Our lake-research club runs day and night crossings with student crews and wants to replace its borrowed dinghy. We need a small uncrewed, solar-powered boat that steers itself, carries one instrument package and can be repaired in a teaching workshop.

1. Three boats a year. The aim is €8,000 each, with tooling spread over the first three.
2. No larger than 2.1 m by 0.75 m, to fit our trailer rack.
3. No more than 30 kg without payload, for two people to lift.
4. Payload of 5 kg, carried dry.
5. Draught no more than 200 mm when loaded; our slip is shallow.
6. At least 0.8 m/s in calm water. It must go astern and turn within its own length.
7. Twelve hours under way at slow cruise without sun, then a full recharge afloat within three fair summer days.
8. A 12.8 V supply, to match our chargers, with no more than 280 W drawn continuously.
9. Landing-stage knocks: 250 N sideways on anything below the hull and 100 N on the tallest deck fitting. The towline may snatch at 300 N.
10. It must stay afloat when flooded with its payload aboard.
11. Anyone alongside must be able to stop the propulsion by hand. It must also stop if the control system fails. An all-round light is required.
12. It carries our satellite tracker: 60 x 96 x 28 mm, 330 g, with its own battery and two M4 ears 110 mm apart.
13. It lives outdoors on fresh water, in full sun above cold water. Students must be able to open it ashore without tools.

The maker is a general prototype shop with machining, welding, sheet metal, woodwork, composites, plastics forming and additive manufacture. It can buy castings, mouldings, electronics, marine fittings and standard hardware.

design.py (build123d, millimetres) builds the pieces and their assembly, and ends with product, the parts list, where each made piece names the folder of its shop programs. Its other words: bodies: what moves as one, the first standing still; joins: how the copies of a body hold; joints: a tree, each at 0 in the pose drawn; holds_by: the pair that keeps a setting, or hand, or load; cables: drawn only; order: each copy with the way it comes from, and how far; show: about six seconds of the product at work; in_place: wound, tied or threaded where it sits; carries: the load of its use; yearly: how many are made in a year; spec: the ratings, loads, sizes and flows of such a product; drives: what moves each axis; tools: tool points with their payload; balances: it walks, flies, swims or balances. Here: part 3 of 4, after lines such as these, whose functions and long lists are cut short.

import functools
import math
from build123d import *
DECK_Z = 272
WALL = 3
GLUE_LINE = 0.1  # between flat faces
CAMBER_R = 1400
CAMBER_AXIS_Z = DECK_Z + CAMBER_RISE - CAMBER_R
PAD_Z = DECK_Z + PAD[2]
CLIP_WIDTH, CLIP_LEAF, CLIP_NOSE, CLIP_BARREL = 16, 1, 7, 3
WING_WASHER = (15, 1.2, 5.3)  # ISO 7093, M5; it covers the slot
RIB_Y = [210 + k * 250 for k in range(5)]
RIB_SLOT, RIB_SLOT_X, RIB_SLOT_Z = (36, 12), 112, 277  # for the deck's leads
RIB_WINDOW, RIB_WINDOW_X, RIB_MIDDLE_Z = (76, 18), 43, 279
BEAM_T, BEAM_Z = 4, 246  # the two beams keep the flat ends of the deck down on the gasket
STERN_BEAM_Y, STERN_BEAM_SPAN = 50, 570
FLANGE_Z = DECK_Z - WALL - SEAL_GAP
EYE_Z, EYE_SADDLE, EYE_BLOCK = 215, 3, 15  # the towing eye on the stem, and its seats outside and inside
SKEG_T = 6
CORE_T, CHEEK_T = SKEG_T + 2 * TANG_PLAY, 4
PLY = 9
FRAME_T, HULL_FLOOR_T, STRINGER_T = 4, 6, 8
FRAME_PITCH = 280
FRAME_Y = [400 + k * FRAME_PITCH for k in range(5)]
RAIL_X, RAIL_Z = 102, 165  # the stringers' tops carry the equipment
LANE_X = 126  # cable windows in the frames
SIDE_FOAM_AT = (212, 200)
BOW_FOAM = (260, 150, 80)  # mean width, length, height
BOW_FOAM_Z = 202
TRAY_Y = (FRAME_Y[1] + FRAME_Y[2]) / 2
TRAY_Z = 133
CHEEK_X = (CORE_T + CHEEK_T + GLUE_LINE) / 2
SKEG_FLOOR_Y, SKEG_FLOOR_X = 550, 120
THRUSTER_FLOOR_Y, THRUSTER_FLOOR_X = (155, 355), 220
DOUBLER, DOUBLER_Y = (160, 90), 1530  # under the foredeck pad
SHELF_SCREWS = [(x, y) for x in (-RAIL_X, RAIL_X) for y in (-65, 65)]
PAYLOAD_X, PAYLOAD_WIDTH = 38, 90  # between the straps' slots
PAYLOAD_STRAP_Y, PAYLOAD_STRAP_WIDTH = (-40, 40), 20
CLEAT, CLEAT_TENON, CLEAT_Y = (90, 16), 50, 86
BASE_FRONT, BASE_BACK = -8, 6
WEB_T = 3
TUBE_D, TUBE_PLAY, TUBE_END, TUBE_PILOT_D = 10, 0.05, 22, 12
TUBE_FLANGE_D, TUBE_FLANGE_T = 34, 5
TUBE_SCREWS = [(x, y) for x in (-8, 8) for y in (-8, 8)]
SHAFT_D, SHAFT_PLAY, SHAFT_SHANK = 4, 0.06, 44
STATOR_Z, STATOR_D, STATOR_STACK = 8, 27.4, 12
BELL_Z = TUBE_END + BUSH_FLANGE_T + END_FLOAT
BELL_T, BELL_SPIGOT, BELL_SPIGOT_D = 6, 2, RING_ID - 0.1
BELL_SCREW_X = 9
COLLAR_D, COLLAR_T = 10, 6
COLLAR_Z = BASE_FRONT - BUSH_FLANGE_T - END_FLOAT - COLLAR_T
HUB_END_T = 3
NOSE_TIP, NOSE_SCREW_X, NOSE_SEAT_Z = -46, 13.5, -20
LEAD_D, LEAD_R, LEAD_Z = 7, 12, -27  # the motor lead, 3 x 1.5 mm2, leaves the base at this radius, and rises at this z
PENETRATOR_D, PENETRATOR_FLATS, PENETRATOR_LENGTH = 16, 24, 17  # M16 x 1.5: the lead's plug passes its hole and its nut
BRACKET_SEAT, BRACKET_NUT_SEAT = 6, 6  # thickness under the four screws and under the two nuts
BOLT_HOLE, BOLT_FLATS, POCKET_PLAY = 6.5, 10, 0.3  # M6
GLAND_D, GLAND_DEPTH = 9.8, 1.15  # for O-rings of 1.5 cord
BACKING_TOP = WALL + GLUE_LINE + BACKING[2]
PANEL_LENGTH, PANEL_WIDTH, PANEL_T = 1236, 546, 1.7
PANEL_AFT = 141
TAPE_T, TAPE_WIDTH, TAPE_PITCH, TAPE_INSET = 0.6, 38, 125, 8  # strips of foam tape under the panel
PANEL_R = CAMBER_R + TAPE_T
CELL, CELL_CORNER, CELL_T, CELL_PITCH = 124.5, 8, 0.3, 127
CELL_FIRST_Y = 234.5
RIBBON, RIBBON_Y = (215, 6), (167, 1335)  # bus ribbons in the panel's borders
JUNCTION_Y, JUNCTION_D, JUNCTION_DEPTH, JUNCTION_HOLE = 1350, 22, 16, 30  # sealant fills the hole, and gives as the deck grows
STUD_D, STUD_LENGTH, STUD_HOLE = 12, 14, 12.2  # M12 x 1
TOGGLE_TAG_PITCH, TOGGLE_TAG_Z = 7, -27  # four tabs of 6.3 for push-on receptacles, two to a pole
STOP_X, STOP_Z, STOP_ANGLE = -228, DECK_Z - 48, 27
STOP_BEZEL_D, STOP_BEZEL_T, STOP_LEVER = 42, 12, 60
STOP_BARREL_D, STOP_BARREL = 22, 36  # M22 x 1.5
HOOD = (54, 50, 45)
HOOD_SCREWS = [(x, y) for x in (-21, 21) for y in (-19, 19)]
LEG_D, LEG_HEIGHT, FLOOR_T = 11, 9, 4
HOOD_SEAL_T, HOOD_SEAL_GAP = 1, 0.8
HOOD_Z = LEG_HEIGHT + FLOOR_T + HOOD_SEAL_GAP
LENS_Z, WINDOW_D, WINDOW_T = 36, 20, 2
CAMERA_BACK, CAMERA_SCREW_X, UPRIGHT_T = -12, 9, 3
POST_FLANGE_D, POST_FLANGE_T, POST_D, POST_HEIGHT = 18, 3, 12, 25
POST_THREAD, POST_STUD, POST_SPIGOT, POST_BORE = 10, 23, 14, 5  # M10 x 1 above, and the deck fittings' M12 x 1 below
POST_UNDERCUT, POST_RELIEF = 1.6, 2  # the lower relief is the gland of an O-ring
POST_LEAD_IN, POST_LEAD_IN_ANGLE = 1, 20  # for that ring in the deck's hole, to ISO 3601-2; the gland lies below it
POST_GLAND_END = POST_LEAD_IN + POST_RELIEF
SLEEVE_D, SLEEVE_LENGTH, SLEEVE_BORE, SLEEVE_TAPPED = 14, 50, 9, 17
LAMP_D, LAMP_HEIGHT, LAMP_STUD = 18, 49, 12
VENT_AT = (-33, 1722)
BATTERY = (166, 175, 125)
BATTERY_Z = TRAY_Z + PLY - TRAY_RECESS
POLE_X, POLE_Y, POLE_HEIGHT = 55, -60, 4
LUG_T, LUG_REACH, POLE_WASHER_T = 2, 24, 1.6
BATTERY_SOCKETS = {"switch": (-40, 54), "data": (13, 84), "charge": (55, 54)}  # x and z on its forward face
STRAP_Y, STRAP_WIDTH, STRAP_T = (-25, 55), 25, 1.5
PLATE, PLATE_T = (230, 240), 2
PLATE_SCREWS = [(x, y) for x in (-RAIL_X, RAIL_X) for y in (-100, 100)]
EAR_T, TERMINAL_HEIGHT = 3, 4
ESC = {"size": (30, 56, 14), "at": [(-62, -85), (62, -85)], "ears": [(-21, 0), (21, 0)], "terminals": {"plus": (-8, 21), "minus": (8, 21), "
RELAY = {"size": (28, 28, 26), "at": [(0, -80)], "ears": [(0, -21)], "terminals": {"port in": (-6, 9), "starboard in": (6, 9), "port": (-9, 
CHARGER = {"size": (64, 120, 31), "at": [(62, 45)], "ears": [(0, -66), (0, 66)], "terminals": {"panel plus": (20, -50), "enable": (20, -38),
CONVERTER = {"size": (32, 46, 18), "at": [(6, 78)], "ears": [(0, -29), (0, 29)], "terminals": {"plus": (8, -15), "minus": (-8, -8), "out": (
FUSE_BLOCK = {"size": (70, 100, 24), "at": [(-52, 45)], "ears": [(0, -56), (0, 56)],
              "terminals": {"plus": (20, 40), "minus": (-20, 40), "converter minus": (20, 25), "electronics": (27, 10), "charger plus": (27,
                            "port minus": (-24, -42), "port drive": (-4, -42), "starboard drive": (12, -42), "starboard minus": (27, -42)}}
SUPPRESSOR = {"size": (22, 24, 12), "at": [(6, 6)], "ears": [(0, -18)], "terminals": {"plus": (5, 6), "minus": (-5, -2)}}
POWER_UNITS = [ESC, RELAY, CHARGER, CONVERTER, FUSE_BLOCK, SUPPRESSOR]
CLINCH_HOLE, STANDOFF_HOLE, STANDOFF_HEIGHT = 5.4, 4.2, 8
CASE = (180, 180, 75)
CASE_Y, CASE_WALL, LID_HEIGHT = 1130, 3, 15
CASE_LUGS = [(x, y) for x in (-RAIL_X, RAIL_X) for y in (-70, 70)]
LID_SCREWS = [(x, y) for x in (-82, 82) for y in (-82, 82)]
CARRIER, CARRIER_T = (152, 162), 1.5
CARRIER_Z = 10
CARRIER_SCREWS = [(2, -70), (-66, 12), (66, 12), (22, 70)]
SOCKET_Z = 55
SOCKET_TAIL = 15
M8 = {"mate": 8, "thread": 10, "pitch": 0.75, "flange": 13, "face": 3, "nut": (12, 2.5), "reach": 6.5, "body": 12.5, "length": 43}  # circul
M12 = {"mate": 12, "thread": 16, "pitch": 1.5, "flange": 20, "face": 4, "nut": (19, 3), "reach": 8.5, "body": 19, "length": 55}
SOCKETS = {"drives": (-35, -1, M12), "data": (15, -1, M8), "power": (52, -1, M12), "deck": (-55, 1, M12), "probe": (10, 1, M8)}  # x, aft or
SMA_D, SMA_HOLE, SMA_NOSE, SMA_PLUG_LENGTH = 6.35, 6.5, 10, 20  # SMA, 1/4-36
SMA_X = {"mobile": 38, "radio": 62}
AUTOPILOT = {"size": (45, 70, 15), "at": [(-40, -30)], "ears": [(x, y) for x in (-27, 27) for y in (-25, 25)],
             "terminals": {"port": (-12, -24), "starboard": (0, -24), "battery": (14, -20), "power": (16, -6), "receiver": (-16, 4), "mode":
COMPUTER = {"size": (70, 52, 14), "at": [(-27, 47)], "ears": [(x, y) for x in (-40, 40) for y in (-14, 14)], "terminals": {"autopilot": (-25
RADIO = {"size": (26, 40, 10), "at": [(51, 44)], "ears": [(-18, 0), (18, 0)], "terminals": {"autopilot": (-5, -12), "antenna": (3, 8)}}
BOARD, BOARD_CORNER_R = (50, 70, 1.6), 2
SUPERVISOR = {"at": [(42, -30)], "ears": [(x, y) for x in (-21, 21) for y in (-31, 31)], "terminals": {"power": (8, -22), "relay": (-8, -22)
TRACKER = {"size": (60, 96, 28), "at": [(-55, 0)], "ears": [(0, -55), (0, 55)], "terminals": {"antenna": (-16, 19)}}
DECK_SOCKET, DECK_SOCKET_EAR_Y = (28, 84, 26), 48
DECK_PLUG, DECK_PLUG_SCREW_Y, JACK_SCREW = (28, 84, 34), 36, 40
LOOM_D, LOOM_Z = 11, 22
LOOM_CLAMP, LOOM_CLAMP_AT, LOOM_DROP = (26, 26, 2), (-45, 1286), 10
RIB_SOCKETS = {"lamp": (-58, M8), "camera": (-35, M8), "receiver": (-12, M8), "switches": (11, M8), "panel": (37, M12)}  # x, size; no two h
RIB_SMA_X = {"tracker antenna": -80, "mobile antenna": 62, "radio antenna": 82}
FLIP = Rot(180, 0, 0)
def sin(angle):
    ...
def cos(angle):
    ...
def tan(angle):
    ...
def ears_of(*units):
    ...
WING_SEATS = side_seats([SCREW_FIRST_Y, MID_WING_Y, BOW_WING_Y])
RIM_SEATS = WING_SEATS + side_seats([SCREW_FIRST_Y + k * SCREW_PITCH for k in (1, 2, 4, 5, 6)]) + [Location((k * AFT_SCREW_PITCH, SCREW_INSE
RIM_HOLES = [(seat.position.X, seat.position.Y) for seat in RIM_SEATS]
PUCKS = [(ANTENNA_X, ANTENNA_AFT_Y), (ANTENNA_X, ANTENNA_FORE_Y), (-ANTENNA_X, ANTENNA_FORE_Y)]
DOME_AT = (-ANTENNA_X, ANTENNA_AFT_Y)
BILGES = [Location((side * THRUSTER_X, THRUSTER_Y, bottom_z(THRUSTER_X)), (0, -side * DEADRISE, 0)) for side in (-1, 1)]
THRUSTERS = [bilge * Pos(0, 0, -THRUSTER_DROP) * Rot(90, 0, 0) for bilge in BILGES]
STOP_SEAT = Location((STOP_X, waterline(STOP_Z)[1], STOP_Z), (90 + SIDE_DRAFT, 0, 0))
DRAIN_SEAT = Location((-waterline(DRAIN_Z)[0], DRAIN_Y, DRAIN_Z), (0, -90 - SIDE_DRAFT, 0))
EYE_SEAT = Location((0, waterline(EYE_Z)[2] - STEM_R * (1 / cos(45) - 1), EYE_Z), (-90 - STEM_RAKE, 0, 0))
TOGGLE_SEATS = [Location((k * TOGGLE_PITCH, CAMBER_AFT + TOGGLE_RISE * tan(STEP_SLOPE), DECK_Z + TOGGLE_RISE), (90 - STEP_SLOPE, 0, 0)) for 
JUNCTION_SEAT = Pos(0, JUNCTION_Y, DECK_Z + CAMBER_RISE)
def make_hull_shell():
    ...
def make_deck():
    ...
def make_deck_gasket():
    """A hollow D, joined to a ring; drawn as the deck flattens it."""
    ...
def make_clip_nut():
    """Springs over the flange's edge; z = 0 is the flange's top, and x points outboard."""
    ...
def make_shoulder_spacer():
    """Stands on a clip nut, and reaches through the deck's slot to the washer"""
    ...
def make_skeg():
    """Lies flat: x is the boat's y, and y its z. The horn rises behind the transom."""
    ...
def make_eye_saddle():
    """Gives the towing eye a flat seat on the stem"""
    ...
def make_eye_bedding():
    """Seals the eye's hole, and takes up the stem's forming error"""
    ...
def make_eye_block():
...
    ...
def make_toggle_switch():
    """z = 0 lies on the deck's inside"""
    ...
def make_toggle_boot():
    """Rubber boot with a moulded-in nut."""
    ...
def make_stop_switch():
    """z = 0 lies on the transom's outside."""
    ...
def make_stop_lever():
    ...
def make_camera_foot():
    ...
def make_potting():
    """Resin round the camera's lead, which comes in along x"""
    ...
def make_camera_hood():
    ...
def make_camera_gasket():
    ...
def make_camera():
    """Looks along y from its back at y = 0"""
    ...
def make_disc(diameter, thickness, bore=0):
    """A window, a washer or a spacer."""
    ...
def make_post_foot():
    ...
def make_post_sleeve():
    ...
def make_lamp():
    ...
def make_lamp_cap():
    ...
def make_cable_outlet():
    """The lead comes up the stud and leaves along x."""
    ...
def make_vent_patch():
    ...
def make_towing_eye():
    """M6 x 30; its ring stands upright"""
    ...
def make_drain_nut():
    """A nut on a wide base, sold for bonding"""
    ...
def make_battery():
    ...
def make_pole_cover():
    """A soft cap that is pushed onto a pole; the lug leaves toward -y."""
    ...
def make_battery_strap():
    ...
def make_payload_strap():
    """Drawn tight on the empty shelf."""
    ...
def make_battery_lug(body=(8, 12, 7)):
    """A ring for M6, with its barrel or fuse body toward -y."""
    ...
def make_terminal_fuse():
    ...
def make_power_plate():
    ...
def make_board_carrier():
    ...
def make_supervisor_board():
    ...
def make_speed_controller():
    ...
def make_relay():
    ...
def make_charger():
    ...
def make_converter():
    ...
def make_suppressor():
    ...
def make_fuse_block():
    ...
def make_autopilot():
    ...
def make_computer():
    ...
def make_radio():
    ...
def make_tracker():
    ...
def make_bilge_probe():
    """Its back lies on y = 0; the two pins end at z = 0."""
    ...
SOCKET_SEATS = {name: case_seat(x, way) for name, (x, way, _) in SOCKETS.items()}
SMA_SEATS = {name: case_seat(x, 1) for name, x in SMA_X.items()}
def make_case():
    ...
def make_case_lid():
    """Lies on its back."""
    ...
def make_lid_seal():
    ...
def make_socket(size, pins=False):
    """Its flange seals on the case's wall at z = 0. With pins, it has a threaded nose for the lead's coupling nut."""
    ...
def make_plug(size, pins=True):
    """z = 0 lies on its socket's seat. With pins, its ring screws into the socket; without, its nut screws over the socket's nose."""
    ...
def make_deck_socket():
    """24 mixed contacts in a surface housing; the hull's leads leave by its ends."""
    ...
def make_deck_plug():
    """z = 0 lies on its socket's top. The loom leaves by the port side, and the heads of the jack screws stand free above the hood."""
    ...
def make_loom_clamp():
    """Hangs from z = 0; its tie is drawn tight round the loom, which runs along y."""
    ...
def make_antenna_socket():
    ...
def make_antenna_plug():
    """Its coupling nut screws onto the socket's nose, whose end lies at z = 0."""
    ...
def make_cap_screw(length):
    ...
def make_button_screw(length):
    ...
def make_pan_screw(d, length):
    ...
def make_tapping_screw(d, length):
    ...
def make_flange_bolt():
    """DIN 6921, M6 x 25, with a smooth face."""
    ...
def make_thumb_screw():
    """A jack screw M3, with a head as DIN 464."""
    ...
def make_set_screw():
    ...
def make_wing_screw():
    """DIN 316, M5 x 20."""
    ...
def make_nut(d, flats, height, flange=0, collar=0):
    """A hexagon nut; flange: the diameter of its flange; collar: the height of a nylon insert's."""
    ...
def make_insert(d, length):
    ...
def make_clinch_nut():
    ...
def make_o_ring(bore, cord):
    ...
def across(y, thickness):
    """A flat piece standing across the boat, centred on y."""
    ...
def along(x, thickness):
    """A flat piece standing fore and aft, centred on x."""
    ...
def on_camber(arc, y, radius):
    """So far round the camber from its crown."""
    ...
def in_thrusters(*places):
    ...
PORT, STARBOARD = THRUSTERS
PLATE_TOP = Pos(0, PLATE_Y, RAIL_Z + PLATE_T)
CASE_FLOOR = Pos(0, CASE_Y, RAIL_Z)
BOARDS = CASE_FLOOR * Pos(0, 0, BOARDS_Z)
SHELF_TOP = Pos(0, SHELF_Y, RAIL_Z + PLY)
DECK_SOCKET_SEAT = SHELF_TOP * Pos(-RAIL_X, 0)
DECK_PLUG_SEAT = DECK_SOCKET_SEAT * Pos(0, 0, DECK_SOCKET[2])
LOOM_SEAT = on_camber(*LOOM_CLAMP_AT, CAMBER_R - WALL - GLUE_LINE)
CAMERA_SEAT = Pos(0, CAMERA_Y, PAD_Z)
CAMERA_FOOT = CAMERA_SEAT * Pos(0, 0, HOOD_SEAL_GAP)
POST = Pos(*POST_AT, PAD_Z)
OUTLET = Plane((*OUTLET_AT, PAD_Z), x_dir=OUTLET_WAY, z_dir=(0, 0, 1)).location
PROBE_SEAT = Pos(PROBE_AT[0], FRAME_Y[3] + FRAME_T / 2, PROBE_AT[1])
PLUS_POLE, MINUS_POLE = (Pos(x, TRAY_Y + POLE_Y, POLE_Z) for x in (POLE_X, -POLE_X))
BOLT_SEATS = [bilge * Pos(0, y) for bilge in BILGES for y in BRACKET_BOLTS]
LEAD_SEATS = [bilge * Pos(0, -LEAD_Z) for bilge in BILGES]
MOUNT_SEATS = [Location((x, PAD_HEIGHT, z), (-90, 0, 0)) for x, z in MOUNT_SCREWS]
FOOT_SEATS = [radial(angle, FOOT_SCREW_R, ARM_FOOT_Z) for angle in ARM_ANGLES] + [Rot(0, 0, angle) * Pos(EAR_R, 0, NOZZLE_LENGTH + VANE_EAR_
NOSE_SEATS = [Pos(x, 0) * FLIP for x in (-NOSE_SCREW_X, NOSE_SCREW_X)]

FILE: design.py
STUD_SEATS = [Pos(x, y, DECK_Z) for x, y in [*PUCKS, DOME_AT]] + [OUTLET]
RAIL_SEATS = [base * Pos(spot) for base, spots in ((PLATE_TOP, PLATE_SCREWS), (CASE_FLOOR * Pos(0, 0, CASE_WALL), CASE_LUGS)) for spot in spots]
SHELF_SEATS = [base * Pos(spot) for base, spots in ((SHELF_TOP, SHELF_SCREWS), (SHELF_TOP * Pos(0, 0, EAR_T), SOCKET_SCREWS)) for spot in spots]
CASE_SEATS = {name: CASE_FLOOR * seat for name, seat in (SOCKET_SEATS | SMA_SEATS).items()}
RIB_SEATS = {name: Location((x, RIB_Y[-1] - WALL / 2, RIB_MIDDLE_Z), (90, 0, 0)) for name, x in ({name: x for name, (x, _) in RIB_SOCKETS.items()} | RIB_SMA_X).items()}
PLUG_SEATS = CASE_SEATS | RIB_SEATS
PLUG_SIZES = {name: socket[-1] for name, socket in (SOCKETS | RIB_SOCKETS).items()}
NUT_SEATS = {name: seat * Pos(0, 0, -(CASE_WALL if name in CASE_SEATS else WALL)) * FLIP for name, seat in PLUG_SEATS.items()}
DRAIN_SEAL_T, DRAIN_SEAL_GAP = 1, 0.8
WING_TURNS = (55, 110, 10, 150, 160, 120)
BOARD_EARS = [(*spot, EAR_T) for spot in ears_of(AUTOPILOT, COMPUTER, RADIO)] + [(*spot, BOARD[2]) for spot in ears_of(SUPERVISOR)]

if __name__ == "__main__":
    frame, stringer, cheek, rib, backing, side_foam = make_frame(), make_stringer(), make_skeg_cheek(), make_camber_rib(), make_backing_pad(), make_side_foam()
    nozzle, motor_base, nose_cone, tail_cone, bracket = make_nozzle(), make_motor_base(), make_nose_cone(), make_tail_cone(), make_thruster_bracket()
    stator, magnet_ring, end_bell, shaft, collar, bush = make_stator(), make_magnet_ring(), make_end_bell(), make_shaft(), make_collar(), make_bush()
    penetrator, cell, puck, toggle, boot, strap, esc = make_penetrator(), make_solar_cell(), make_antenna_puck(), make_toggle_switch(), make_toggle_boot(), make_battery_strap(), make_speed_controller()
    tape, ribbon, thruster_floor, bearing_tube = make_panel_tape(), make_bus_ribbon(), make_thruster_floor(), make_bearing_tube()
    lead_clamp, lead_bedding, pin_socket, pin_socket_plug = make_lead_clamp(), make_lead_bedding(), make_socket(M12, pins=True), make_plug(M12, pins=False)
    cleat, payload_strap, pole_cover, thumb_screw = make_payload_cleat(), make_payload_strap(), make_pole_cover(), make_thumb_screw()
    small_socket, small_plug, small_nut = make_socket(M8), make_plug(M8), make_nut(M8["thread"], *M8["nut"])
    large_socket, large_plug, large_nut = make_socket(M12), make_plug(M12), make_nut(M12["thread"], *M12["nut"])
    sma_socket, sma_nut, sma_plug = make_antenna_socket(), make_nut(SMA_D, 8, 2), make_antenna_plug()
    wing_screw, wing_washer, wing_spacer, clip_nut = make_wing_screw(), make_disc(*WING_WASHER), make_shoulder_spacer(), make_clip_nut()
    leg_seal, pole_washer, long_insert = make_disc(LEG_D, HOOD_SEAL_T, 4), make_disc(9.9, POLE_WASHER_T, 6.1), make_insert(3, 6)
    bracket_bolt, bolt_ring, lock_nut = make_flange_bolt(), make_o_ring(6.5, 1.5), make_nut(6, BOLT_FLATS, 5.2, collar=1.8)
    hub_screw, nose_screw, mount_screw, foot_screw, set_screw = make_cap_screw(8), make_cap_screw(16), make_cap_screw(12), make_tapping_screw(2.9, 9.5), make_set_screw()
    insert, hood_insert, lead_ring, lead_nut = make_insert(3, 4), make_insert(4, 8), make_o_ring(18, 1.5), make_nut(PENETRATOR_D, 22, 5)
    rail_screw, shelf_screw, tracker_screw, unit_screw, board_screw = make_tapping_screw(3.5, 13), make_tapping_screw(3.5, 19), make_pan_screw(4, 20), make_pan_screw(4, 8), make_pan_screw(3, 8)
    lid_screw, hood_screw, pole_screw, small_washer = make_pan_screw(4, 25), make_pan_screw(4, 35), make_pan_screw(6, 12), make_disc(9, 0.8, 4.3)
    tracker_nut, clinch_nut, standoff, stud_nut = make_nut(4, 7, 3.2, collar=1.8), make_clinch_nut(), make_disc(STANDOFF_HOLE, STANDOFF_HEIGHT, 3), make_nut(STUD_D, 18, 6)
    assembly = Compound(children=[
        Location() * make_hull_shell(),  # Hull shell-1
        along(0, SKEG_T) * make_skeg(),  # Skeg-1
        Location() * make_skeg_bedding(),  # Skeg bedding-1
        Location() * make_trunk_bond(),  # Trunk bond-1
        Location() * make_framing_bond(),  # Framing bond-1
        along(0, CORE_T) * make_trunk_core(),  # Trunk core-1
        *[along(x, CHEEK_T) * cheek for x in (-CHEEK_X, CHEEK_X)],  # Skeg cheek
        *[bilge * Pos(0, 0, WALL + GLUE_LINE) * backing for bilge in BILGES],  # Backing pad
        *[across(y, HULL_FLOOR_T) * thruster_floor for y in THRUSTER_FLOOR_Y],  # Thruster floor
        across(FRAME_Y[0], FRAME_T) * make_stern_frame(),  # Stern frame-1
        *[across(y, FRAME_T) * frame for y in FRAME_Y[1:-1]],  # Frame
        across(FRAME_Y[-1], FRAME_T) * make_bow_frame(),  # Bow frame-1
        *[along(x, STRINGER_T) * stringer for x in (-RAIL_X, RAIL_X)],  # Stringer
        across(SKEG_FLOOR_Y, HULL_FLOOR_T) * make_skeg_floor(),  # Skeg floor-1

        Pos(0, TRAY_Y, TRAY_Z) * make_battery_tray(),  # Battery tray-1
        *[Pos(side * SIDE_FOAM_AT[0], y + FRAME_PITCH / 2, SIDE_FOAM_AT[1]) * side_foam for y in FRAME_Y[:3] for side in (-1, 1)],  # Side foam
        Pos(0, FRAME_Y[-1] + (FRAME_T + GLUE_LINE + BOW_FOAM[1]) / 2, BOW_FOAM_Z) * make_bow_foam(),  # Bow foam-1
        EYE_SEAT * make_eye_bedding(),  # Eye bedding-1
        EYE_SEAT * make_eye_saddle(),  # Eye saddle-1
        EYE_SEAT * make_eye_block(),  # Eye block-1
        EYE_SEAT * Pos(0, 0, EYE_SADDLE) * make_towing_eye(),  # Towing eye-1
        EYE_SEAT * Pos(0, 0, -EYE_BLOCK) * FLIP * make_disc(18, 1.6, 6.4),  # Eye washer-1
        EYE_SEAT * Pos(0, 0, -EYE_BLOCK - 1.6) * FLIP * lock_nut,  # Eye nut-1
        DRAIN_SEAT * Pos(0, 0, -WALL) * FLIP * make_drain_nut(),  # Drain nut-1
        DRAIN_SEAT * make_disc(10.5, DRAIN_SEAL_T, 6),  # Drain seal-1
        DRAIN_SEAT * Pos(0, 0, DRAIN_SEAL_GAP) * make_button_screw(10),  # Drain screw-1

        *[place * motor_base for place in THRUSTERS],  # Motor base
        *[place * insert for place in in_thrusters(*[Pos(0, 0, BASE_FRONT) * seat for seat in NOSE_SEATS])],  # Base insert
        *[place * bearing_tube for place in THRUSTERS],  # Bearing tube
        *[place * hub_screw for place in in_thrusters(*[Pos(x, y, -WEB_T) * FLIP for x, y in TUBE_SCREWS])],  # Tube screw
        *[place * stator for place in in_thrusters(Pos(0, 0, STATOR_Z))],  # Stator
        *[place * bush for place in in_thrusters(Pos(0, 0, BASE_FRONT) * FLIP, Pos(0, 0, TUBE_END))],  # Bush
        *[place * end_bell for place in in_thrusters(Pos(0, 0, BELL_Z))],  # End bell
        *[place * shaft for place in in_thrusters(Pos(0, 0, BELL_Z + BELL_T - SHAFT_SHANK))],  # Shaft
        *[place * magnet_ring for place in in_thrusters(Pos(0, 0, STATOR_Z))],  # Magnet ring
        *[place * collar for place in in_thrusters(Pos(0, 0, COLLAR_Z))],  # Collar
        *[place * set_screw for place in in_thrusters(radial(0, (SHAFT_D - SHAFT_PLAY) / 2 + 3, COLLAR_Z + COLLAR_T / 2))],  # Set screw
        PORT * make_left_propeller(),  # Left propeller-1
        STARBOARD * make_right_propeller(),  # Right propeller-1
        *[place * hub_screw for place in in_thrusters(*[Pos(x, 0, BELL_Z + BELL_T + HUB_END_T) for x in (-BELL_SCREW_X, BELL_SCREW_X)])],  # Hub screw
        *[place * nose_cone for place in THRUSTERS],  # Nose cone
        *[place * nose_screw for place in in_thrusters(*[Pos(0, 0, NOSE_SEAT_Z) * seat for seat in NOSE_SEATS])],  # Nose screw
        *[place * lead_bedding for place in THRUSTERS],  # Lead bedding
        *[place * lead_clamp for place in THRUSTERS],  # Lead clamp
        *[place * foot_screw for place in in_thrusters(*GRIP_SEATS)],  # Lead clamp screw
        *[place * nozzle for place in THRUSTERS],  # Nozzle
        *[place * long_insert for place in in_thrusters(*MOUNT_SEATS)],  # Nozzle insert
        *[place * tail_cone for place in THRUSTERS],  # Tail cone
        *[place * foot_screw for place in in_thrusters(*FOOT_SEATS)],  # Foot screw
        *[bilge * bracket for bilge in BILGES],  # Thruster bracket
        *[place * mount_screw for place in in_thrusters(*[seat * Pos(0, 0, BRACKET_SEAT) for seat in MOUNT_SEATS])],  # Mount screw
        *[seat * Pos(0, 0, BACKING_TOP - GLAND_DEPTH / 2) * bolt_ring for seat in BOLT_SEATS],  # Bolt O-ring
        *[seat * Pos(0, 0, BACKING_TOP) * bracket_bolt for seat in BOLT_SEATS],  # Bracket bolt
        *[seat * Pos(0, 0, -BRACKET_NUT_SEAT) * FLIP * lock_nut for seat in BOLT_SEATS],  # Bracket nut
        *[seat * penetrator for seat in LEAD_SEATS],  # Penetrator
        *[seat * Pos(0, 0, -GLAND_DEPTH / 2) * lead_ring for seat in LEAD_SEATS],  # Penetrator O-ring
        *[seat * Pos(0, 0, BACKING_TOP) * lead_nut for seat in LEAD_SEATS],  # Penetrator nut

        STOP_SEAT * make_stop_switch(),  # Stop switch-1
        STOP_SEAT * Rot(0, 0, STOP_ANGLE) * make_stop_lever(),  # Stop lever-1
        STOP_SEAT * Rot(0, 0, STOP_ANGLE) * Pos(0, 0, STOP_BEZEL_T + 10) * board_screw,  # Lever screw-1
        STOP_SEAT * Pos(0, 0, -WALL) * FLIP * make_nut(STOP_BARREL_D, 27, 6),  # Stop switch nut-1
        Pos(0, TRAY_Y, BATTERY_Z) * make_battery(),  # Battery-1
        *[Pos(0, TRAY_Y + y, TRAY_Z) * strap for y in STRAP_Y],  # Battery strap
        PLUS_POLE * make_terminal_fuse(),  # Terminal fuse-1
        MINUS_POLE * make_battery_lug(),  # Battery lug-1
        *[pole * Pos(0, 0, LUG_T) * pole_washer for pole in (PLUS_POLE, MINUS_POLE)],  # Pole washer
        *[pole * Pos(0, 0, LUG_T + POLE_WASHER_T) * pole_screw for pole in (PLUS_POLE, MINUS_POLE)],  # Pole screw
        *[pole * pole_cover for pole in (PLUS_POLE, MINUS_POLE)],  # Pole cover
        PROBE_SEAT * make_bilge_probe(),  # Bilge probe-1

        PLATE_TOP * Pos(0, 0, -PLATE_T) * make_power_plate(),  # Power plate-1
        *[PLATE_TOP * Pos(x, y, -PLATE_T) * FLIP * clinch_nut for x, y in ears_of(*POWER_UNITS)],  # Clinch nut
        *[PLATE_TOP * Pos(spot) * esc for spot in ESC["at"]],  # Speed controller
        PLATE_TOP * Pos(RELAY["at"][0]) * make_relay(),  # Relay-1
        PLATE_TOP * Pos(CHARGER["at"][0]) * make_charger(),  # Charger-1
        PLATE_TOP * Pos(CONVERTER["at"][0]) * make_converter(),  # Converter-1
        PLATE_TOP * Pos(FUSE_BLOCK["at"][0]) * make_fuse_block(),  # Fuse block-1
        PLATE_TOP * Pos(SUPPRESSOR["at"][0]) * make_suppressor(),  # Surge suppressor-1
        *[PLATE_TOP * Pos(x, y, EAR_T) * unit_screw for x, y in ears_of(*POWER_UNITS)],  # Unit screw

        CASE_FLOOR * make_case(),  # Case-1
        CASE_FLOOR * Pos(0, 0, CARRIER_Z) * make_board_carrier(),  # Board carrier-1
        *[CASE_FLOOR * Pos(x, y, CARRIER_Z) * standoff for x, y, _ in BOARD_EARS],  # Standoff
        *[CASE_FLOOR * Pos(x, y, CARRIER_Z + CARRIER_T) * board_screw for x, y in CARRIER_SCREWS],  # Carrier screw
        BOARDS * Pos(AUTOPILOT["at"][0]) * make_autopilot(),  # Autopilot-1
        BOARDS * Pos(COMPUTER["at"][0]) * make_computer(),  # Computer-1
        BOARDS * Pos(RADIO["at"][0]) * make_radio(),  # Radio-1
        BOARDS * Pos(SUPERVISOR["at"][0]) * make_supervisor_board(),  # Supervisor board-1
        *[BOARDS * Pos(spot) * board_screw for spot in BOARD_EARS],  # Board screw
        CASE_SEATS["drives"] * large_socket,  # Drive socket-1
        CASE_SEATS["data"] * small_socket,  # Data socket-1
        CASE_SEATS["power"] * pin_socket,  # Power socket-1
        CASE_SEATS["deck"] * large_socket,  # Signal socket-1
        CASE_SEATS["probe"] * small_socket,  # Probe socket-1
        *[NUT_SEATS[name] * large_nut for name, size in PLUG_SIZES.items() if size is M12],  # Large socket nut
        *[NUT_SEATS[name] * small_nut for name, size in PLUG_SIZES.items() if size is M8],  # Socket nut
        CASE_SEATS["drives"] * large_plug,  # Drive plug-1
        CASE_SEATS["data"] * small_plug,  # Data plug-1
        CASE_SEATS["power"] * pin_socket_plug,  # Power plug-1
        CASE_SEATS["deck"] * large_plug,  # Signal plug-1
        CASE_SEATS["probe"] * small_plug,  # Probe plug-1
        *[PLUG_SEATS[name] * sma_socket for name in SMA_X | RIB_SMA_X],  # Antenna socket
        *[NUT_SEATS[name] * sma_nut for name in SMA_X | RIB_SMA_X],  # Antenna socket nut
        *[PLUG_SEATS[name] * Pos(0, 0, SMA_NOSE) * sma_plug for name in SMA_X | RIB_SMA_X],  # Antenna plug
        CASE_FLOOR * Pos(0, 0, CASE[2] + LID_HEIGHT) * FLIP * make_case_lid(),  # Case lid-1
        CASE_FLOOR * Pos(0, 0, CASE[2] + LID_HEIGHT) * FLIP * make_lid_seal(),  # Lid seal-1
        *[CASE_FLOOR * Pos(x, y, CASE[2] + LID_HEIGHT) * lid_screw for x, y in LID_SCREWS],  # Lid screw

        SHELF_TOP * Pos(0, 0, -PLY) * make_payload_shelf(),  # Payload shelf-1
        *[SHELF_TOP * Pos(PAYLOAD_X, 0) * across(y, PLY) * cleat for y in (-CLEAT_Y, CLEAT_Y)],  # Payload cleat
        *[SHELF_TOP * Pos(PAYLOAD_X, y, -PLY) * payload_strap for y in PAYLOAD_STRAP_Y],  # Payload strap
        SHELF_TOP * Pos(TRACKER["at"][0]) * make_tracker(),  # Tracker-1
        *[SHELF_TOP * Pos(x, y, EAR_T) * tracker_screw for x, y in ears_of(TRACKER)],  # Tracker screw
        *[SHELF_TOP * Pos(x, y, -PLY) * FLIP * small_washer for x, y in ears_of(TRACKER)],  # Tracker washer
        *[SHELF_TOP * Pos(x, y, -PLY - 0.8) * FLIP * tracker_nut for x, y in ears_of(TRACKER)],  # Tracker nut
        DECK_SOCKET_SEAT * make_deck_socket(),  # Deck socket-1
        DECK_PLUG_SEAT * make_deck_plug(),  # Deck plug-1
        *[DECK_PLUG_SEAT * Pos(0, way * DECK_PLUG_SCREW_Y, DECK_PLUG[2]) * thumb_screw for way in (-1, 1)],  # Deck plug screw
        *[seat * rail_screw for seat in RAIL_SEATS],  # Rail screw
        *[seat * shelf_screw for seat in SHELF_SEATS],  # Shelf screw

        Pos(0, 0, FLANGE_Z) * make_deck_gasket(),  # Deck gasket-1
        *[seat * clip_nut for seat in RIM_SEATS],  # Clip nut
        *[seat * Pos(0, 0, CLIP_LEAF) * wing_spacer for seat in WING_SEATS],  # Shoulder spacer
        Location() * make_deck(),  # Deck-1
        *[across(y, WALL) * rib for y in RIB_Y[:-1]],  # Camber rib
        across(RIB_Y[-1], WALL) * make_socket_rib(),  # Socket rib-1
        across(STERN_BEAM_Y, BEAM_T) * make_stern_beam(),  # Stern beam-1
        along(0, BEAM_T) * make_bow_beam(),  # Bow beam-1
        Pos(0, DOUBLER_Y, PAD_Z - DOUBLER_DEPTH) * make_deck_doubler(),  # Deck doubler-1
        LOOM_SEAT * make_loom_clamp(),  # Loom clamp-1
        RIB_SEATS["lamp"] * small_socket,  # Lamp socket-1
        RIB_SEATS["camera"] * small_socket,  # Camera socket-1
        RIB_SEATS["receiver"] * small_socket,  # Receiver socket-1
        RIB_SEATS["switches"] * small_socket,  # Toggle socket-1
        RIB_SEATS["panel"] * pin_socket,  # Panel socket-1
        RIB_SEATS["lamp"] * small_plug,  # Lamp plug-1
        RIB_SEATS["camera"] * small_plug,  # Camera plug-1
        RIB_SEATS["receiver"] * small_plug,  # Receiver plug-1
        RIB_SEATS["switches"] * small_plug,  # Toggle plug-1
        RIB_SEATS["panel"] * pin_socket_plug,  # Panel plug-1
        *[on_camber(k * TAPE_PITCH, PANEL_AFT + TAPE_INSET + TAPE_WIDTH, CAMBER_R) * tape for k in range(-2, 3)],  # Panel tape
        on_camber(0, PANEL_AFT + TAPE_INSET + TAPE_WIDTH / 2, CAMBER_R) * make_end_tape(),  # End tape-1
        JUNCTION_SEAT * make_junction_tape(),  # Junction tape-1
        JUNCTION_SEAT * make_junction_seal(),  # Junction seal-1
        on_camber(0, PANEL_AFT, PANEL_R) * make_panel_laminate(),  # Solar panel-1
        *[on_camber((column - 1.5) * CELL_PITCH, CELL_FIRST_Y + row * CELL_PITCH, PANEL_R + PANEL_T) * cell for row in range(9) for column in range(4)],  # Solar cell
        *[on_camber(side * CELL_PITCH, y, PANEL_R + PANEL_T) * ribbon for y in RIBBON_Y for side in (-1, 1)],  # Bus ribbon
        *[seat * Pos(0, 0, -WALL) * toggle for seat in TOGGLE_SEATS],  # Toggle switch
        *[seat * boot for seat in TOGGLE_SEATS],  # Toggle boot
        STUD_SEATS[0] * puck,  # Mobile antenna-1
        STUD_SEATS[1] * puck,  # Radio antenna-1
        STUD_SEATS[2] * puck,  # Tracker antenna-1
        STUD_SEATS[3] * make_receiver_dome(),  # Satellite receiver-1
        OUTLET * make_cable_outlet(),  # Cable outlet-1
        *[seat * Pos(0, 0, -WALL) * FLIP * stud_nut for seat in STUD_SEATS],  # Stud nut
        Pos(*VENT_AT, DECK_Z) * make_vent_patch(),  # Vent patch-1
        *[CAMERA_SEAT * Pos(spot) * leg_seal for spot in HOOD_SCREWS],  # Leg seal
        CAMERA_FOOT * make_camera_foot(),  # Camera foot-1
        CAMERA_SEAT * Rot(OUTLET.orientation) * make_potting(),  # Potting-1
        CAMERA_FOOT * Pos(0, CAMERA_BACK, LENS_Z) * make_camera(),  # Camera-1
        *[CAMERA_FOOT * Location((x, CAMERA_BACK - UPRIGHT_T, LENS_Z), (90, 0, 0)) * board_screw for x in (-CAMERA_SCREW_X, CAMERA_SCREW_X)],  # Camera screw
        CAMERA_FOOT * Pos(0, 0, HOOD_Z - (HOOD_SEAL_GAP + HOOD_SEAL_T) / 2) * make_camera_gasket(),  # Camera gasket-1
        CAMERA_FOOT * Pos(0, 0, HOOD_Z) * make_camera_hood(),  # Camera hood-1
        CAMERA_FOOT * Location((0, HOOD[1] / 2, LENS_Z), (-90, 0, 0)) * make_disc(WINDOW_D, WINDOW_T),  # Camera window-1
        *[CAMERA_FOOT * Pos(x, y, HOOD_Z) * FLIP * hood_insert for x, y in HOOD_SCREWS],  # Hood insert
        *[CAMERA_SEAT * Pos(x, y, -DOUBLER_DEPTH) * FLIP * small_washer for x, y in HOOD_SCREWS],  # Hood washer
        *[CAMERA_SEAT * Pos(x, y, -DOUBLER_DEPTH - 0.8) * FLIP * hood_screw for x, y in HOOD_SCREWS],  # Hood screw
        POST * make_post_foot(),  # Post foot-1
        POST * Pos(0, 0, -POST_LEAD_IN - POST_RELIEF / 2) * make_o_ring(10, 1.2),  # Post O-ring-1
        POST * Pos(0, 0, -DOUBLER_DEPTH) * FLIP * make_disc(24, 2.5, 13),  # Post washer-1
        POST * Pos(0, 0, -DOUBLER_DEPTH - 2.5) * FLIP * stud_nut,  # Post nut-1
        POST * Pos(0, 0, POST_HEIGHT + POST_SPIGOT) * make_disc(8, SLEEVE_LENGTH - POST_SPIGOT - LAMP_STUD, POST_BORE),  # Lead liner-1
        POST * Pos(0, 0, POST_HEIGHT) * make_post_sleeve(),  # Post sleeve-1
        POST * Pos(0, 0, POST_HEIGHT + SLEEVE_LENGTH) * make_lamp(),  # Lamp-1
        POST * Pos(0, 0, POST_HEIGHT + SLEEVE_LENGTH + LAMP_HEIGHT) * make_lamp_cap(),  # Lamp cap-1
        *[Pos(x, y, DECK_Z) * wing_washer for x, y in RIM_HOLES[:len(WING_SEATS)]],  # Wing washer
        *[Location((x, y, DECK_Z + WING_WASHER[1]), (0, 0, turn)) * wing_screw for (x, y), turn in zip(RIM_HOLES, WING_TURNS)],  # Wing screw
    ])


# ---- Harness

def point(place, *xyz):
    return (place * Pos(*xyz)).position


def lead(d, colour, *corners, bend=3.3):
    """A cable along these corners, each rounded to so many diameters."""
    corners = [Vector(c) for c in corners]
    ways = [(b - a).normalized() for a, b in zip(corners, corners[1:])]
    through = [(corners[0], ways[0])]
    for corner, before, after in zip(corners[1:], ways, ways[1:]):
        setback = bend * d * tan(before.get_angle(after) / 2)
        through += [(corner - before * setback, before), (corner + after * setback, after)]
    through.append((corners[-1], ways[-1]))
    through = [now for now, then in zip(through, through[1:]) if (then[0] - now[0]).length > 0.5] + through[-1:]
    return {"d": d, "finish": f"{colour} rubber", "through": [["boat", [round(v, 2) for v in spot], [round(v, 3) for v in way]] for spot, way in through]}


def terminal(base, unit, name, copy=0):
    height = unit["size"][2] + TERMINAL_HEIGHT if "size" in unit else BOARD[2]
    return point(base * Pos(unit["at"][copy]), *unit["terminals"][name], height)


def above(spot, z):
    return Vector(spot.X, spot.Y, z)


def drop(spot, z):
    """The last corners of a lead that comes in at height z and goes down into its terminal."""
    return above(spot, z), spot


def jumper(d, colour, start, end, z):
    return lead(d, colour, start, above(start, z), *drop(end, z))


def on_plate(unit, name, copy=0):
    return terminal(PLATE_TOP, unit, name, copy)


def in_case(unit, name):
    return terminal(BOARDS, unit, name)


def from_socket(name, end, aside=0, d=3, colour="grey", z=SOCKET_Z):
    """Inside the case, from a socket's tail to a board."""
    tail = point(CASE_SEATS[name], 0, 0, -SOCKET_TAIL) + (aside, 0, 0)
    return lead(d, colour, tail, tail - out_of(CASE_SEATS[name]) * 11, *drop(end, RAIL_Z + z))


def from_plug(name, aside=0, rise=0):
    size = PLUG_SIZES.get(name)
    return point(PLUG_SEATS[name], 0, 0, size["face"] - size["reach"] + size["length"] if size else SMA_NOSE + SMA_PLUG_LENGTH) + (aside, 0, rise)


def down_lane(start, side, turn, z):
    """From an aft plug, round the battery and into the frames' windows on that side."""
    y = FRAME_Y[2] - 7 * turn
    return start, (start.X, y, start.Z), (side * LANE_X, y, z)


def from_deck_socket(x, z, y):
    """Aft from the deck socket's end to y."""
    start = point(DECK_SOCKET_SEAT, x, -DECK_SOCKET[1] / 2, z)
    return start, Vector(start.X, y, start.Z)


def to_rib_plug(name, lane, rise, y, turn, aside=0, lift=0):
    """From y through the ribs' slots at x = lane, across at so far aft of its plug, and forward into it."""
    end, z = from_plug(name, aside, lift), RIB_SLOT_Z + rise
    return (lane, y, z), (lane, end.Y - turn, z), (end.X, end.Y - turn, end.Z), end


def loom_tail(name, k, d=3, colour="black", aside=0):
    """From the loom's end to the back of a socket in the rib."""
    start, end = point(LOOM_SEAT, 3 * cos(45 * k) + aside / 2, -LOOM_CLAMP[1] / 2, 3 * sin(45 * k) - LOOM_DROP), point(RIB_SEATS[name], aside, 0, -SOCKET_TAIL)
    return lead(d, colour, start, start - (0, 14, 0), end + (0, 17, 0), end)


def tail_pair(name, k, d=2, colour="grey"):
    """A socket's live cores, and its return."""
    return loom_tail(name, k, d, colour, -d / 2), loom_tail(name, k, d, aside=d / 2)


def from_toggle(k, tag, y):
    """Forward to y from a toggle's tag; tags 0 and 1 are one pole, 2 and 3 the other."""
    start = point(TOGGLE_SEATS[k], (tag - 1.5) * TOGGLE_TAG_PITCH, 0, TOGGLE_TAG_Z - WALL)
    return start, (start.X, y, start.Z)


def toggle_wire(k, tag):
    """Of the port toggle (0), or of the middle one's first pole (1)."""
    n = 2 * k + tag
    y = RIB_Y[0] - 38 + 6 * n
    return lead(2, "grey", *from_toggle(k, tag, y), *to_rib_plug("switches", 4 * n - RIB_SLOT_X - 4, 0, y, 55 + 4 * n, 2 * k - 1, 2 * tag - 1))


def panel_wire(name, colour, x, y, z):
    """From the deck socket across to the starboard lane, and aft to the charger."""
    start, corner = from_deck_socket(x, 11, y)
    end = on_plate(CHARGER, name)
    return lead(3.5, colour, start, corner, (LANE_X, y, z), (LANE_X, FRAME_Y[1] - 20, z), (LANE_X, end.Y, z + 32), *drop(end, z + 32))


def antenna_lead(name, x, y):
    """From the deck socket across to the case."""
    end = from_plug(name)
    return lead(3, "black", *from_deck_socket(x, 20, y), (end.X, y, end.Z - 12), (end.X, end.Y + 8, end.Z), end)


def battery_socket(name):
    x, z = BATTERY_SOCKETS[name]
    return Vector(x, TRAY_Y + BATTERY[1] / 2 + TERMINAL_HEIGHT, BATTERY_Z + z)


def motor_lead(k):
    thruster, seat, side = THRUSTERS[k], LEAD_SEATS[k], 2 * k - 1
    end = point(PLATE_TOP * Pos(ESC["at"][k]), 0, -ESC["size"][1] / 2 - 4, ESC["size"][2] / 2)
    return lead(LEAD_D, "black", point(thruster, 0, LEAD_R, STATOR_Z - 1.5), point(thruster, 0, LEAD_R, LEAD_Z), point(seat, 0, 0, 62), (side * ESC["at"][1][0], end.Y - 55, end.Z), end, bend=3.2)


def from_battery(pole, colour, end, z):
    start = point(pole, 0, -LUG_REACH, 4)
    y = start.Y - 17
    return lead(5, colour, start, (start.X, y, start.Z), (start.X, y, z), *drop(end, z))


JUNCTION_Z = CAMBER_AXIS_Z + PANEL_R - JUNCTION_DEPTH
LOOP_X, LOOP_Y, LOOP_Z = (-170, -255), (1335, 1480), 195  # the loom's service loop, in the forward bay
LOOM_START, LOOM_END = point(DECK_PLUG_SEAT, -DECK_PLUG[0] / 2 - 1.5, 0, LOOM_Z), point(LOOM_SEAT, 0, -LOOM_CLAMP[1] / 2, -LOOM_DROP)
STOP_TAIL = point(STOP_SEAT, 0, 0, -STOP_BARREL - 6)
CASE_ROOF = RAIL_Z + SOCKET_Z


def from_junction(k):
    """Down from the panel's plus (1) or minus (-1) terminal."""
    return (4 * k, JUNCTION_Y, JUNCTION_Z), (4 * k, JUNCTION_Y, JUNCTION_Z - 18)


def under_stud(k, z):
    end = point(STUD_SEATS[k], 0, 0, -STUD_LENGTH)
    return end, above(end, z)


def named(piece, first, last=None):
    return [f"{piece}-{k}" for k in range(first, (last or first) + 1)]


def put(copies, way=(0, 0, 1), travel=250, **how):
    return {"put": copies, "from": [round(v, 5) for v in Vector(way).normalized()], "travel": travel, **how}


def out_of(place):
    """The way that a seat faces."""
    return Plane(place).z_dir


BELOW, AFT, FORWARD = (0, 0, -1), (0, -1, 0), (0, 1, 0)

def thruster_steps(k):
    """One thruster, built on the bench."""
    n, thruster, hull_way, aside = k + 1, THRUSTERS[k], out_of(BILGES[k]), out_of(THRUSTERS[k] * GRIP_SEATS[0])
    pair = lambda piece: named(piece, 2 * k + 1, 2 * k + 2)
    four = lambda piece: named(piece, 4 * k + 1, 4 * k + 4)
    return [
        {"group": f"rotor {n}", "steps": [{"put": named("End bell", n)}, put(named("Shaft", n), AFT, 50), put(named("Magnet ring", n), FORWARD, 60)]},
        {"group": f"motor {n}", "steps": [
            {"put": named("Motor base", n)}, put(pair("Base insert"), FORWARD, 20), put(named("Bearing tube", n), AFT, 30), put(four("Tube screw"), FORWARD, 25), put(named("Stator", n), AFT, 30),
            {"put": named("Lead bedding", n), "in_place": "poured"},
            put(named("Bush", 2 * k + 1), FORWARD, 20), put(named("Bush", 2 * k + 2), AFT, 20), put([f"@rotor {n}"], AFT, 50),
            put(named("Collar", n), FORWARD, 20), put(named("Set screw", n), out_of(thruster * radial(0, 0, 0)), 25),
            put([("Left propeller-1", "Right propeller-1")[k]], AFT, 40), put(pair("Hub screw"), AFT, 20),
            put(named("Nose cone", n), FORWARD, 20), put(pair("Nose screw"), FORWARD, 45)]},
        {"group": f"bracket {n}", "steps": [  # the penetrator is on the stator's lead: it is passed up through the bracket, and goes into the hull with its thruster
            {"put": named("Thruster bracket", n)}, put(named("Penetrator", n), -hull_way, 28), put(named("Penetrator O-ring", n), hull_way, 30)]},
        {"group": f"thruster {n}", "steps": [
            {"put": named("Nozzle", n)}, put(four("Nozzle insert"), hull_way, 20), put([f"@motor {n}"], FORWARD, 60), put(named("Tail cone", n), AFT, 30),
            *[put(named("Foot screw", 8 * k + i + 1), out_of(thruster * seat), 25) for i, seat in enumerate(FOOT_SEATS)],
            put([f"@bracket {n}"], hull_way, 40), put(four("Mount screw"), hull_way, 35), put(pair("Bracket nut"), -hull_way, 20),
            put(named("Lead clamp", n), aside, 25), put(pair("Lead clamp screw"), aside, 20)]},
        put([f"@thruster {n}"], -hull_way, 40), put(named("Penetrator nut", n), hull_way, 30),
        put(pair("Bolt O-ring"), hull_way, 20), put(pair("Bracket bolt"), hull_way, 40),
    ]


def thruster_joins(k):
    n = k + 1
    return [
        *[[copy, f"Bearing tube-{n}", "press"] for copy in named("Bush", 2 * k + 1, 2 * k + 2)],
        *[[copy, f"Motor base-{n}", "press"] for copy in named("Base insert", 2 * k + 1, 2 * k + 2)],  # all inserts are knurled and melted in
        *[[copy, f"Nozzle-{n}", "press"] for copy in named("Nozzle insert", 4 * k + 1, 4 * k + 4)],
        [f"Stator-{n}", f"Bearing tube-{n}", "glue"], [f"Shaft-{n}", f"End bell-{n}", "glue"], [f"Magnet ring-{n}", f"End bell-{n}", "glue"],
        *[[f"Lead bedding-{n}", f"{piece}-{n}", "glue"] for piece in ("Motor base", "Bearing tube")],
    ]


def turning(k, propeller):
    return [propeller, *(f"{piece}-{k + 1}" for piece in ("Magnet ring", "End bell", "Shaft", "Collar", "Set screw")), *named("Hub screw", 2 * k + 1, 2 * k + 2)]


def made(folder, material, finish, *threads):
    return {"folder": folder, "material": material, "finish": finish, **({"threads": list(threads)} if threads else {})}


def unit(name, finish, material, grams, *threads):
    return {"bought": name, "finish": finish, "material": material, "grams": grams, **({"threads": list(threads)} if threads else {})}


def stainless(name, finish="stainless steel"):
    return {"bought": name, "material": "stainless steel 316", "finish": finish}


def thread(male, d, pitch, start, end, seat=Location()):
    """From one z to another on that seat."""
    return {"male": male, "d": d, "pitch": pitch, "from": [round(v, 3) for v in point(seat, 0, 0, start)], "to": [round(v, 3) for v in point(seat, 0, 0, end)]}


def panel_socket(name, size, grams, pins=False):
    face, reach = size["face"], size["reach"] + 0.5
    return unit(f"sealed panel connector {name}, front mount", "nickel", "brass", grams, thread(True, size["thread"], size["pitch"], 0, -12), thread(pins, size["mate"], 1, face, face + reach if pins else face - reach))


def cable_plug(name, size, grams, pins=True):
    face, reach = size["face"], size["reach"]
    return unit(f"sealed cable connector {name}, straight, wired by hand", BLACK, "PA6 and brass", grams, thread(pins, size["mate"], 1, *((face - reach, face) if pins else (face + 1, face + reach + 0.5))))


MOTOR = "frameless brushless outrunner motor 27 x 12, 12 V 130 W, 300 rpm/V, coated to run flooded"
PANEL = "flexible solar panel 118 W, 20.7 V 5.7 A, 36 cells, 1236 x 546"
STOP_SWITCH = "rotary stop switch with lever, detent, locating pin and seal, M22, 12 V 10 A, IP67"
LAMP = "all-round LED lamp 12 V 1 W, M10 x 1, IP67"
DECK_CONNECTOR = "D-sub 24W7 in a sealed housing, with 2 power contacts of 20 A, 3 coaxial and 17 signal contacts"
LID = "clear lid with seal for a 180 x 180 enclosure"
STUD = thread(True, STUD_D, 1, 0, -STUD_LENGTH)
BLACK, PALE, WOOD = "black plastic", "light grey plastic", "plywood"
TAPES = [*named("Panel tape", 1, 5), "End tape-1", "Junction tape-1"]
FRAMES = ["Stern frame-1", *named("Frame", 1, 3), "Bow frame-1"]
FLOORS = [*named("Thruster floor", 1, 2), "Skeg floor-1"]
TRUNK = ["Trunk core-1", *named("Skeg cheek", 1, 2)]
DECK_LEADS = ("Lamp", "Camera", "Receiver", "Toggle", "Panel")
UNIT_SCREWS = len(ears_of(*POWER_UNITS))

product = {
    "name": "Solar autonomous surface boat",
    "yearly": 3,
    "balances": True,  # it floats
    "pieces": {
        "Hull shell": made("hull_shell", "ASA", "#6b777c paint"),
        "Deck": made("deck", "ASA", "#f7c325 paint"),
        "Skeg": made("skeg", "FR4", BLACK),
        "Skeg cheek": made("skeg_cheek", "ASA", PALE),
        "Trunk core": made("trunk_core", "ASA", PALE),
        "Skeg floor": made("skeg_floor", "ASA", PALE),
        "Thruster floor": made("thruster_floor", "ASA", PALE),
        "Deck doubler": made("deck_doubler", "plywood", WOOD),
        "Backing pad": made("backing_pad", "ASA", PALE),
        "Stern frame": made("stern_frame", "ASA", PALE),
        "Frame": made("frame", "ASA", PALE),
        "Bow frame": made("bow_frame", "ASA", PALE),
        "Stringer": made("stringer", "ASA", PALE),
        "Camber rib": made("camber_rib", "ASA", PALE),
        "Socket rib": made("socket_rib", "ASA", PALE),
        "Shoulder spacer": made("shoulder_spacer", "aluminium 6061-T6", "#1c1c1c anodised"),
        "Stern beam": made("stern_beam", "ASA", PALE),
        "Bow beam": made("bow_beam", "ASA", PALE),
        "Battery tray": made("battery_tray", "plywood", WOOD),
        "Payload shelf": made("payload_shelf", "plywood", WOOD),
        "Payload cleat": made("payload_cleat", "plywood", WOOD),
        "Side foam": made("side_foam", "foam", "#9fc4dd plastic"),
        "Bow foam": made("bow_foam", "foam", "#9fc4dd plastic"),
        "Eye saddle": made("eye_saddle", "PA12", BLACK),
        "Eye block": made("eye_block", "PA12", BLACK),
        "Nozzle": made("nozzle", "PA12", BLACK),
        "Motor base": made("motor_base", "PA12", BLACK),
        "Nose cone": made("nose_cone", "PA12", BLACK),
        "Lead clamp": made("lead_clamp", "PA12", BLACK),
        "Tail cone": made("tail_cone", "PA12", BLACK),
        "Left propeller": made("left_propeller", "PA12", "#30506e plastic"),
        "Right propeller": made("right_propeller", "PA12", "#30506e plastic"),
        "Thruster bracket": made("thruster_bracket", "PA12", BLACK),
        "Bearing tube": made("bearing_tube", "stainless steel 316", "stainless steel", *[thread(False, 3, 0.5, 0, TUBE_FLANGE_T, Pos(spot)) for spot in TUBE_SCREWS]),
        "End bell": made("end_bell", "stainless steel 316", "stainless steel", *[thread(False, 3, 0.5, BELL_T, 0, Pos(x, 0)) for x in (-BELL_SCREW_X, BELL_SCREW_X)]),
        "Shaft": made("shaft", "stainless steel 316", "stainless steel"),
        "Collar": made("collar", "stainless steel 316", "stainless steel"),
        "Power plate": made("power_plate", "aluminium 5052-H32", "aluminium"),
        "Board carrier": made("board_carrier", "aluminium 5052-H32", "aluminium"),
        "Supervisor board": made("supervisor_board", "FR4", "green plastic"),
        "Camera foot": made("camera_foot", "PA12", BLACK),
        "Camera hood": made("camera_hood", "PA12", BLACK),
        "Camera gasket": made("camera_gasket", "rubber EPDM", "black rubber"),
        "Post foot": made("post_foot", "aluminium 6061-T6", "anodised aluminium", thread(True, STUD_D, 1, -POST_GLAND_END, -POST_STUD), thread(True, POST_THREAD, 1, POST_HEIGHT + POST_RELIEF, POST_HEIGHT + POST_SPIGOT)),
        "Post sleeve": made("post_sleeve", "aluminium 6061-T6", "#1c1c1c anodised", thread(False, POST_THREAD, 1, 0, SLEEVE_TAPPED), thread(False, POST_THREAD, 1, SLEEVE_LENGTH, SLEEVE_LENGTH - SLEEVE_TAPPED)),

        "Stator": unit(MOTOR, "copper", "electrical steel and copper", 44),
        "Magnet ring": unit(MOTOR, "steel", "stainless steel 430 and magnets", 22),
        "Bush": unit("flanged plain bush 4 x 5.5 x 4, flange 9.5, PPS for running under water", "dark grey plastic", "PPS with solid lubricant", 0.14),
        "Penetrator": unit("potted cable penetrator M16 x 1.5 for 7 mm cable", "#b3261e paint", "aluminium", 16, thread(True, PENETRATOR_D, 1.5, 2, PENETRATOR_LENGTH)),
        "Penetrator nut": unit("nylon locknut M16 x 1.5", BLACK, "PA6", 1.3, thread(False, PENETRATOR_D, 1.5, 0, 5)),
        "Solar panel": unit(PANEL, "white plastic", "polymer laminate", 1150),
        "Solar cell": unit(PANEL, "#1c2740 plastic", "silicon", 7),
        "Bus ribbon": unit(PANEL, "#b9bcc4 plastic", "tinned copper", 1),
        "Panel tape": unit("double-sided acrylic foam tape 38 x 0.6", PALE, "foam", 19),
        "End tape": unit("double-sided acrylic foam tape 38 x 0.6, short", PALE, "foam", 9),
        "Junction tape": unit("double-sided acrylic foam tape 38 x 0.6, punched", PALE, "foam", 9),
        "Eye bedding": unit("elastic polyurethane marine sealant, black", "black rubber", "polyurethane rubber", 0.4),
        "Trunk bond": unit("two-part structural adhesive resin for ASA, gap-filling, marine grade", "#d9d2b8 plastic", "MMA resin", 28),
        "Framing bond": unit("two-part structural adhesive resin for ASA, gap-filling, laid in beads", "#d9d2b8 plastic", "MMA resin", 90),
        "Skeg bedding": unit("elastic polyurethane marine adhesive sealant", "black rubber", "polyurethane rubber", 45),
        "Lead bedding": unit("elastic polyurethane potting compound", "black rubber", "polyurethane rubber", 0.5),
        "Junction seal": unit("elastic polyurethane marine sealant", "white rubber", "polyurethane rubber", 1.5),
        "Battery": unit("LiFePO4 battery 12.8 V 30 Ah, with 30 A protection board, thermistor, remote switch input, allow-to-charge contact and CAN port", "dark grey plastic", "ABS and cells", 3900,
                        *[thread(False, 6, 1, 0, -12, Pos(x, POLE_Y, BATTERY[2] + POLE_HEIGHT)) for x in (-POLE_X, POLE_X)]),
        "Pole cover": unit("push-on terminal cover for M6 poles", "black rubber", "silicone", 2.5),
        "Battery strap": unit("polyester webbing strap 25 mm with cam buckle", "black fabric", "fabric", 35),
        "Payload strap": unit("polyester webbing strap 20 mm with ladder buckle", "black fabric", "fabric", 15),
        "Terminal fuse": unit("battery terminal fuse 30 A 58 V, M6", "red plastic", "tinned copper", 25),
        "Battery lug": unit("tinned cable lug M6, 4 mm2", "tinned", "copper", 6),
        "Speed controller": unit("reversing sensorless brushless speed controller 12 V 30 A", "#2a5db0 paint", "aluminium", 50),
        "Relay": unit("two-pole power relay, 12 V coil, 2 x 20 A", BLACK, "PA6", 35),
        "Charger": unit("MPPT solar charger 10 A for 12.8 V LiFePO4, panel to 34 V, with enable input and serial port", "#2a5db0 paint", "aluminium", 240),
        "Converter": unit("potted step-down converter 12 V to 5 V 5 A, with 12 V through", "aluminium", "aluminium", 55),
        "Surge suppressor": unit("potted surge suppressor for 12 V systems, 15 V stand-off, 5 kW pulse", BLACK, "ABS and resin", 14),
        "Fuse block": unit("blade fuse block 32 V with negative bus, three fuses of 15 A and one of 3 A", BLACK, "PA6", 170),
        "Case": unit("polycarbonate enclosure base 180 x 180 x 75 with lugs, IP67, drilled for sockets by its maker", "light grey plastic", "PC", 335,
                     *[thread(False, 3, 0.5, 0, -7, Pos(x, y, CARRIER_Z)) for x, y in CARRIER_SCREWS], *[thread(False, 4, 0.7, 0, -12, Pos(x, y, CASE[2])) for x, y in LID_SCREWS]),
        "Case lid": unit(LID, "clear", "PC", 145),
        "Lid seal": unit(LID, "black rubber", "silicone", 6),
        "Drive socket": panel_socket("M12 B, 5 sockets, 60 V 4 A", M12, 21),
        "Drive plug": cable_plug("M12 B, 5 pins, 60 V 4 A", M12, 20),
        "Data socket": panel_socket("M8 A, 4 sockets, 30 V 3 A", M8, 6.3),
        "Data plug": cable_plug("M8 A, 4 pins, 30 V 3 A", M8, 6),
        "Power socket": panel_socket("M12 A, 4 pins, 250 V 4 A", M12, 21, pins=True),  # the live side has the covered contacts
        "Power plug": cable_plug("M12 A, 4 sockets, 250 V 4 A", M12, 20, pins=False),
        "Signal socket": panel_socket("M12 A, 12 sockets, 30 V 1.5 A", M12, 21),
        "Signal plug": cable_plug("M12 A, 12 pins, 30 V 1.5 A", M12, 20),
        "Probe socket": panel_socket("M8 A, 3 sockets, 60 V 3 A", M8, 6.3),
        "Probe plug": cable_plug("M8 A, 3 pins, 60 V 3 A", M8, 6),
        "Socket nut": unit("panel nut M10 x 0.75, 12 across flats", "nickel", "brass", 1, thread(False, M8["thread"], M8["pitch"], 0, M8["nut"][1])),
        "Large socket nut": unit("panel nut M16 x 1.5, 19 across flats", "nickel", "brass", 2.8, thread(False, M12["thread"], M12["pitch"], 0, M12["nut"][1])),
        "Deck socket": unit(f"socket {DECK_CONNECTOR}", PALE, "PA6 and brass", 55, *[thread(False, 3, 0.5, 0, -7, Pos(0, way * DECK_PLUG_SCREW_Y, DECK_SOCKET[2])) for way in (-1, 1)]),
        "Deck plug": unit(f"plug {DECK_CONNECTOR}, side entry", PALE, "PA6 and brass", 55),
        "Deck plug screw": unit("knurled jack screw M3 x 40 for D-sub hoods, stainless", "stainless steel", "stainless steel 303", 5.4, thread(True, 3, 0.5, 10 - JACK_SCREW, -JACK_SCREW)),
        "Loom clamp": unit("cable mount 26 x 26 for bonding, with a releasable tie", BLACK, "PA6", 2.3),
        "Lamp socket": panel_socket("M8 A, 3 sockets, 60 V 3 A", M8, 6.3),
        "Lamp plug": cable_plug("M8 A, 3 pins, 60 V 3 A", M8, 6),
        "Camera socket": panel_socket("M8 A, 4 sockets, 30 V 3 A", M8, 6.3),
        "Camera plug": cable_plug("M8 A, 4 pins, 30 V 3 A", M8, 6),
        "Receiver socket": panel_socket("M8 A, 6 sockets, 30 V 1.5 A", M8, 6.3),
        "Receiver plug": cable_plug("M8 A, 6 pins, 30 V 1.5 A", M8, 6),
        "Toggle socket": panel_socket("M8 B, 5 sockets, 30 V 3 A", M8, 6.3),
        "Toggle plug": cable_plug("M8 B, 5 pins, 30 V 3 A", M8, 6),
        "Panel socket": panel_socket("M12 T, 4 pins, 63 V 12 A", M12, 21, pins=True),  # the panel is the live side
        "Panel plug": cable_plug("M12 T, 4 sockets, 63 V 12 A", M12, 20, pins=False),
        "Antenna socket": unit("sealed SMA bulkhead socket, 50 ohm", "gold", "brass", 5, thread(True, SMA_D, 0.7, 0, -SOCKET_TAIL), thread(True, SMA_D, 0.7, 3, SMA_NOSE)),
        "Antenna socket nut": unit("SMA nut 1/4-36", "gold", "brass", 0.4, thread(False, SMA_D, 0.7, 0, 2)),
        "Antenna plug": unit("SMA cable plug, 50 ohm", "gold", "brass", 4, thread(False, SMA_D, 0.7, 0, -6)),
        "Autopilot": unit("autopilot with inertial sensors, 5 V 1.5 W", "dark grey plastic", "PC", 40),
        "Computer": unit("cased single-board computer with LTE modem, 5 V 4 W", "aluminium", "aluminium", 95),
        "Radio": unit("telemetry and control radio 433 MHz, 5 V 0.5 W", BLACK, "ABS", 20),
        "Tracker": unit("satellite tracker with its own 9.6 V 2.5 Ah NiMH battery", "#e8741c plastic", "ABS", 330),
        "Bilge probe": unit("two-pin bilge water sensor 5 V", "white plastic", "ABS", 8),
        # Boots, stop switch, antennas, outlet and sockets come with their own face seals, which aren't drawn; the toggles' levers are drawn fixed
        "Toggle switch": unit("toggle switch with M12 bush, two poles, on-off, 28 V DC 10 A", BLACK, "thermoset plastic and brass", 26, thread(True, STUD_D, 1, 0, WALL + 7)),
        "Toggle boot": unit("sealing boot with nut for M12 toggle switch", "black rubber", "silicone", 4, thread(False, STUD_D, 1, 0, 7.4)),
        "Stop switch": unit(STOP_SWITCH, BLACK, "PA6-GF30", 45, thread(True, STOP_BARREL_D, 1.5, 0, -20)),
        "Stop lever": unit(STOP_SWITCH, BLACK, "PA6-GF30", 10, thread(False, 3, 0.5, STOP_BEZEL_T + 10, STOP_BEZEL_T)),
        "Stop switch nut": unit("nylon locknut M22 x 1.5", BLACK, "PA6", 2, thread(False, STOP_BARREL_D, 1.5, 0, 6)),
        "Mobile antenna": unit("puck antenna LTE, M12 stud with seal, IP67", BLACK, "ASA", 55, STUD),
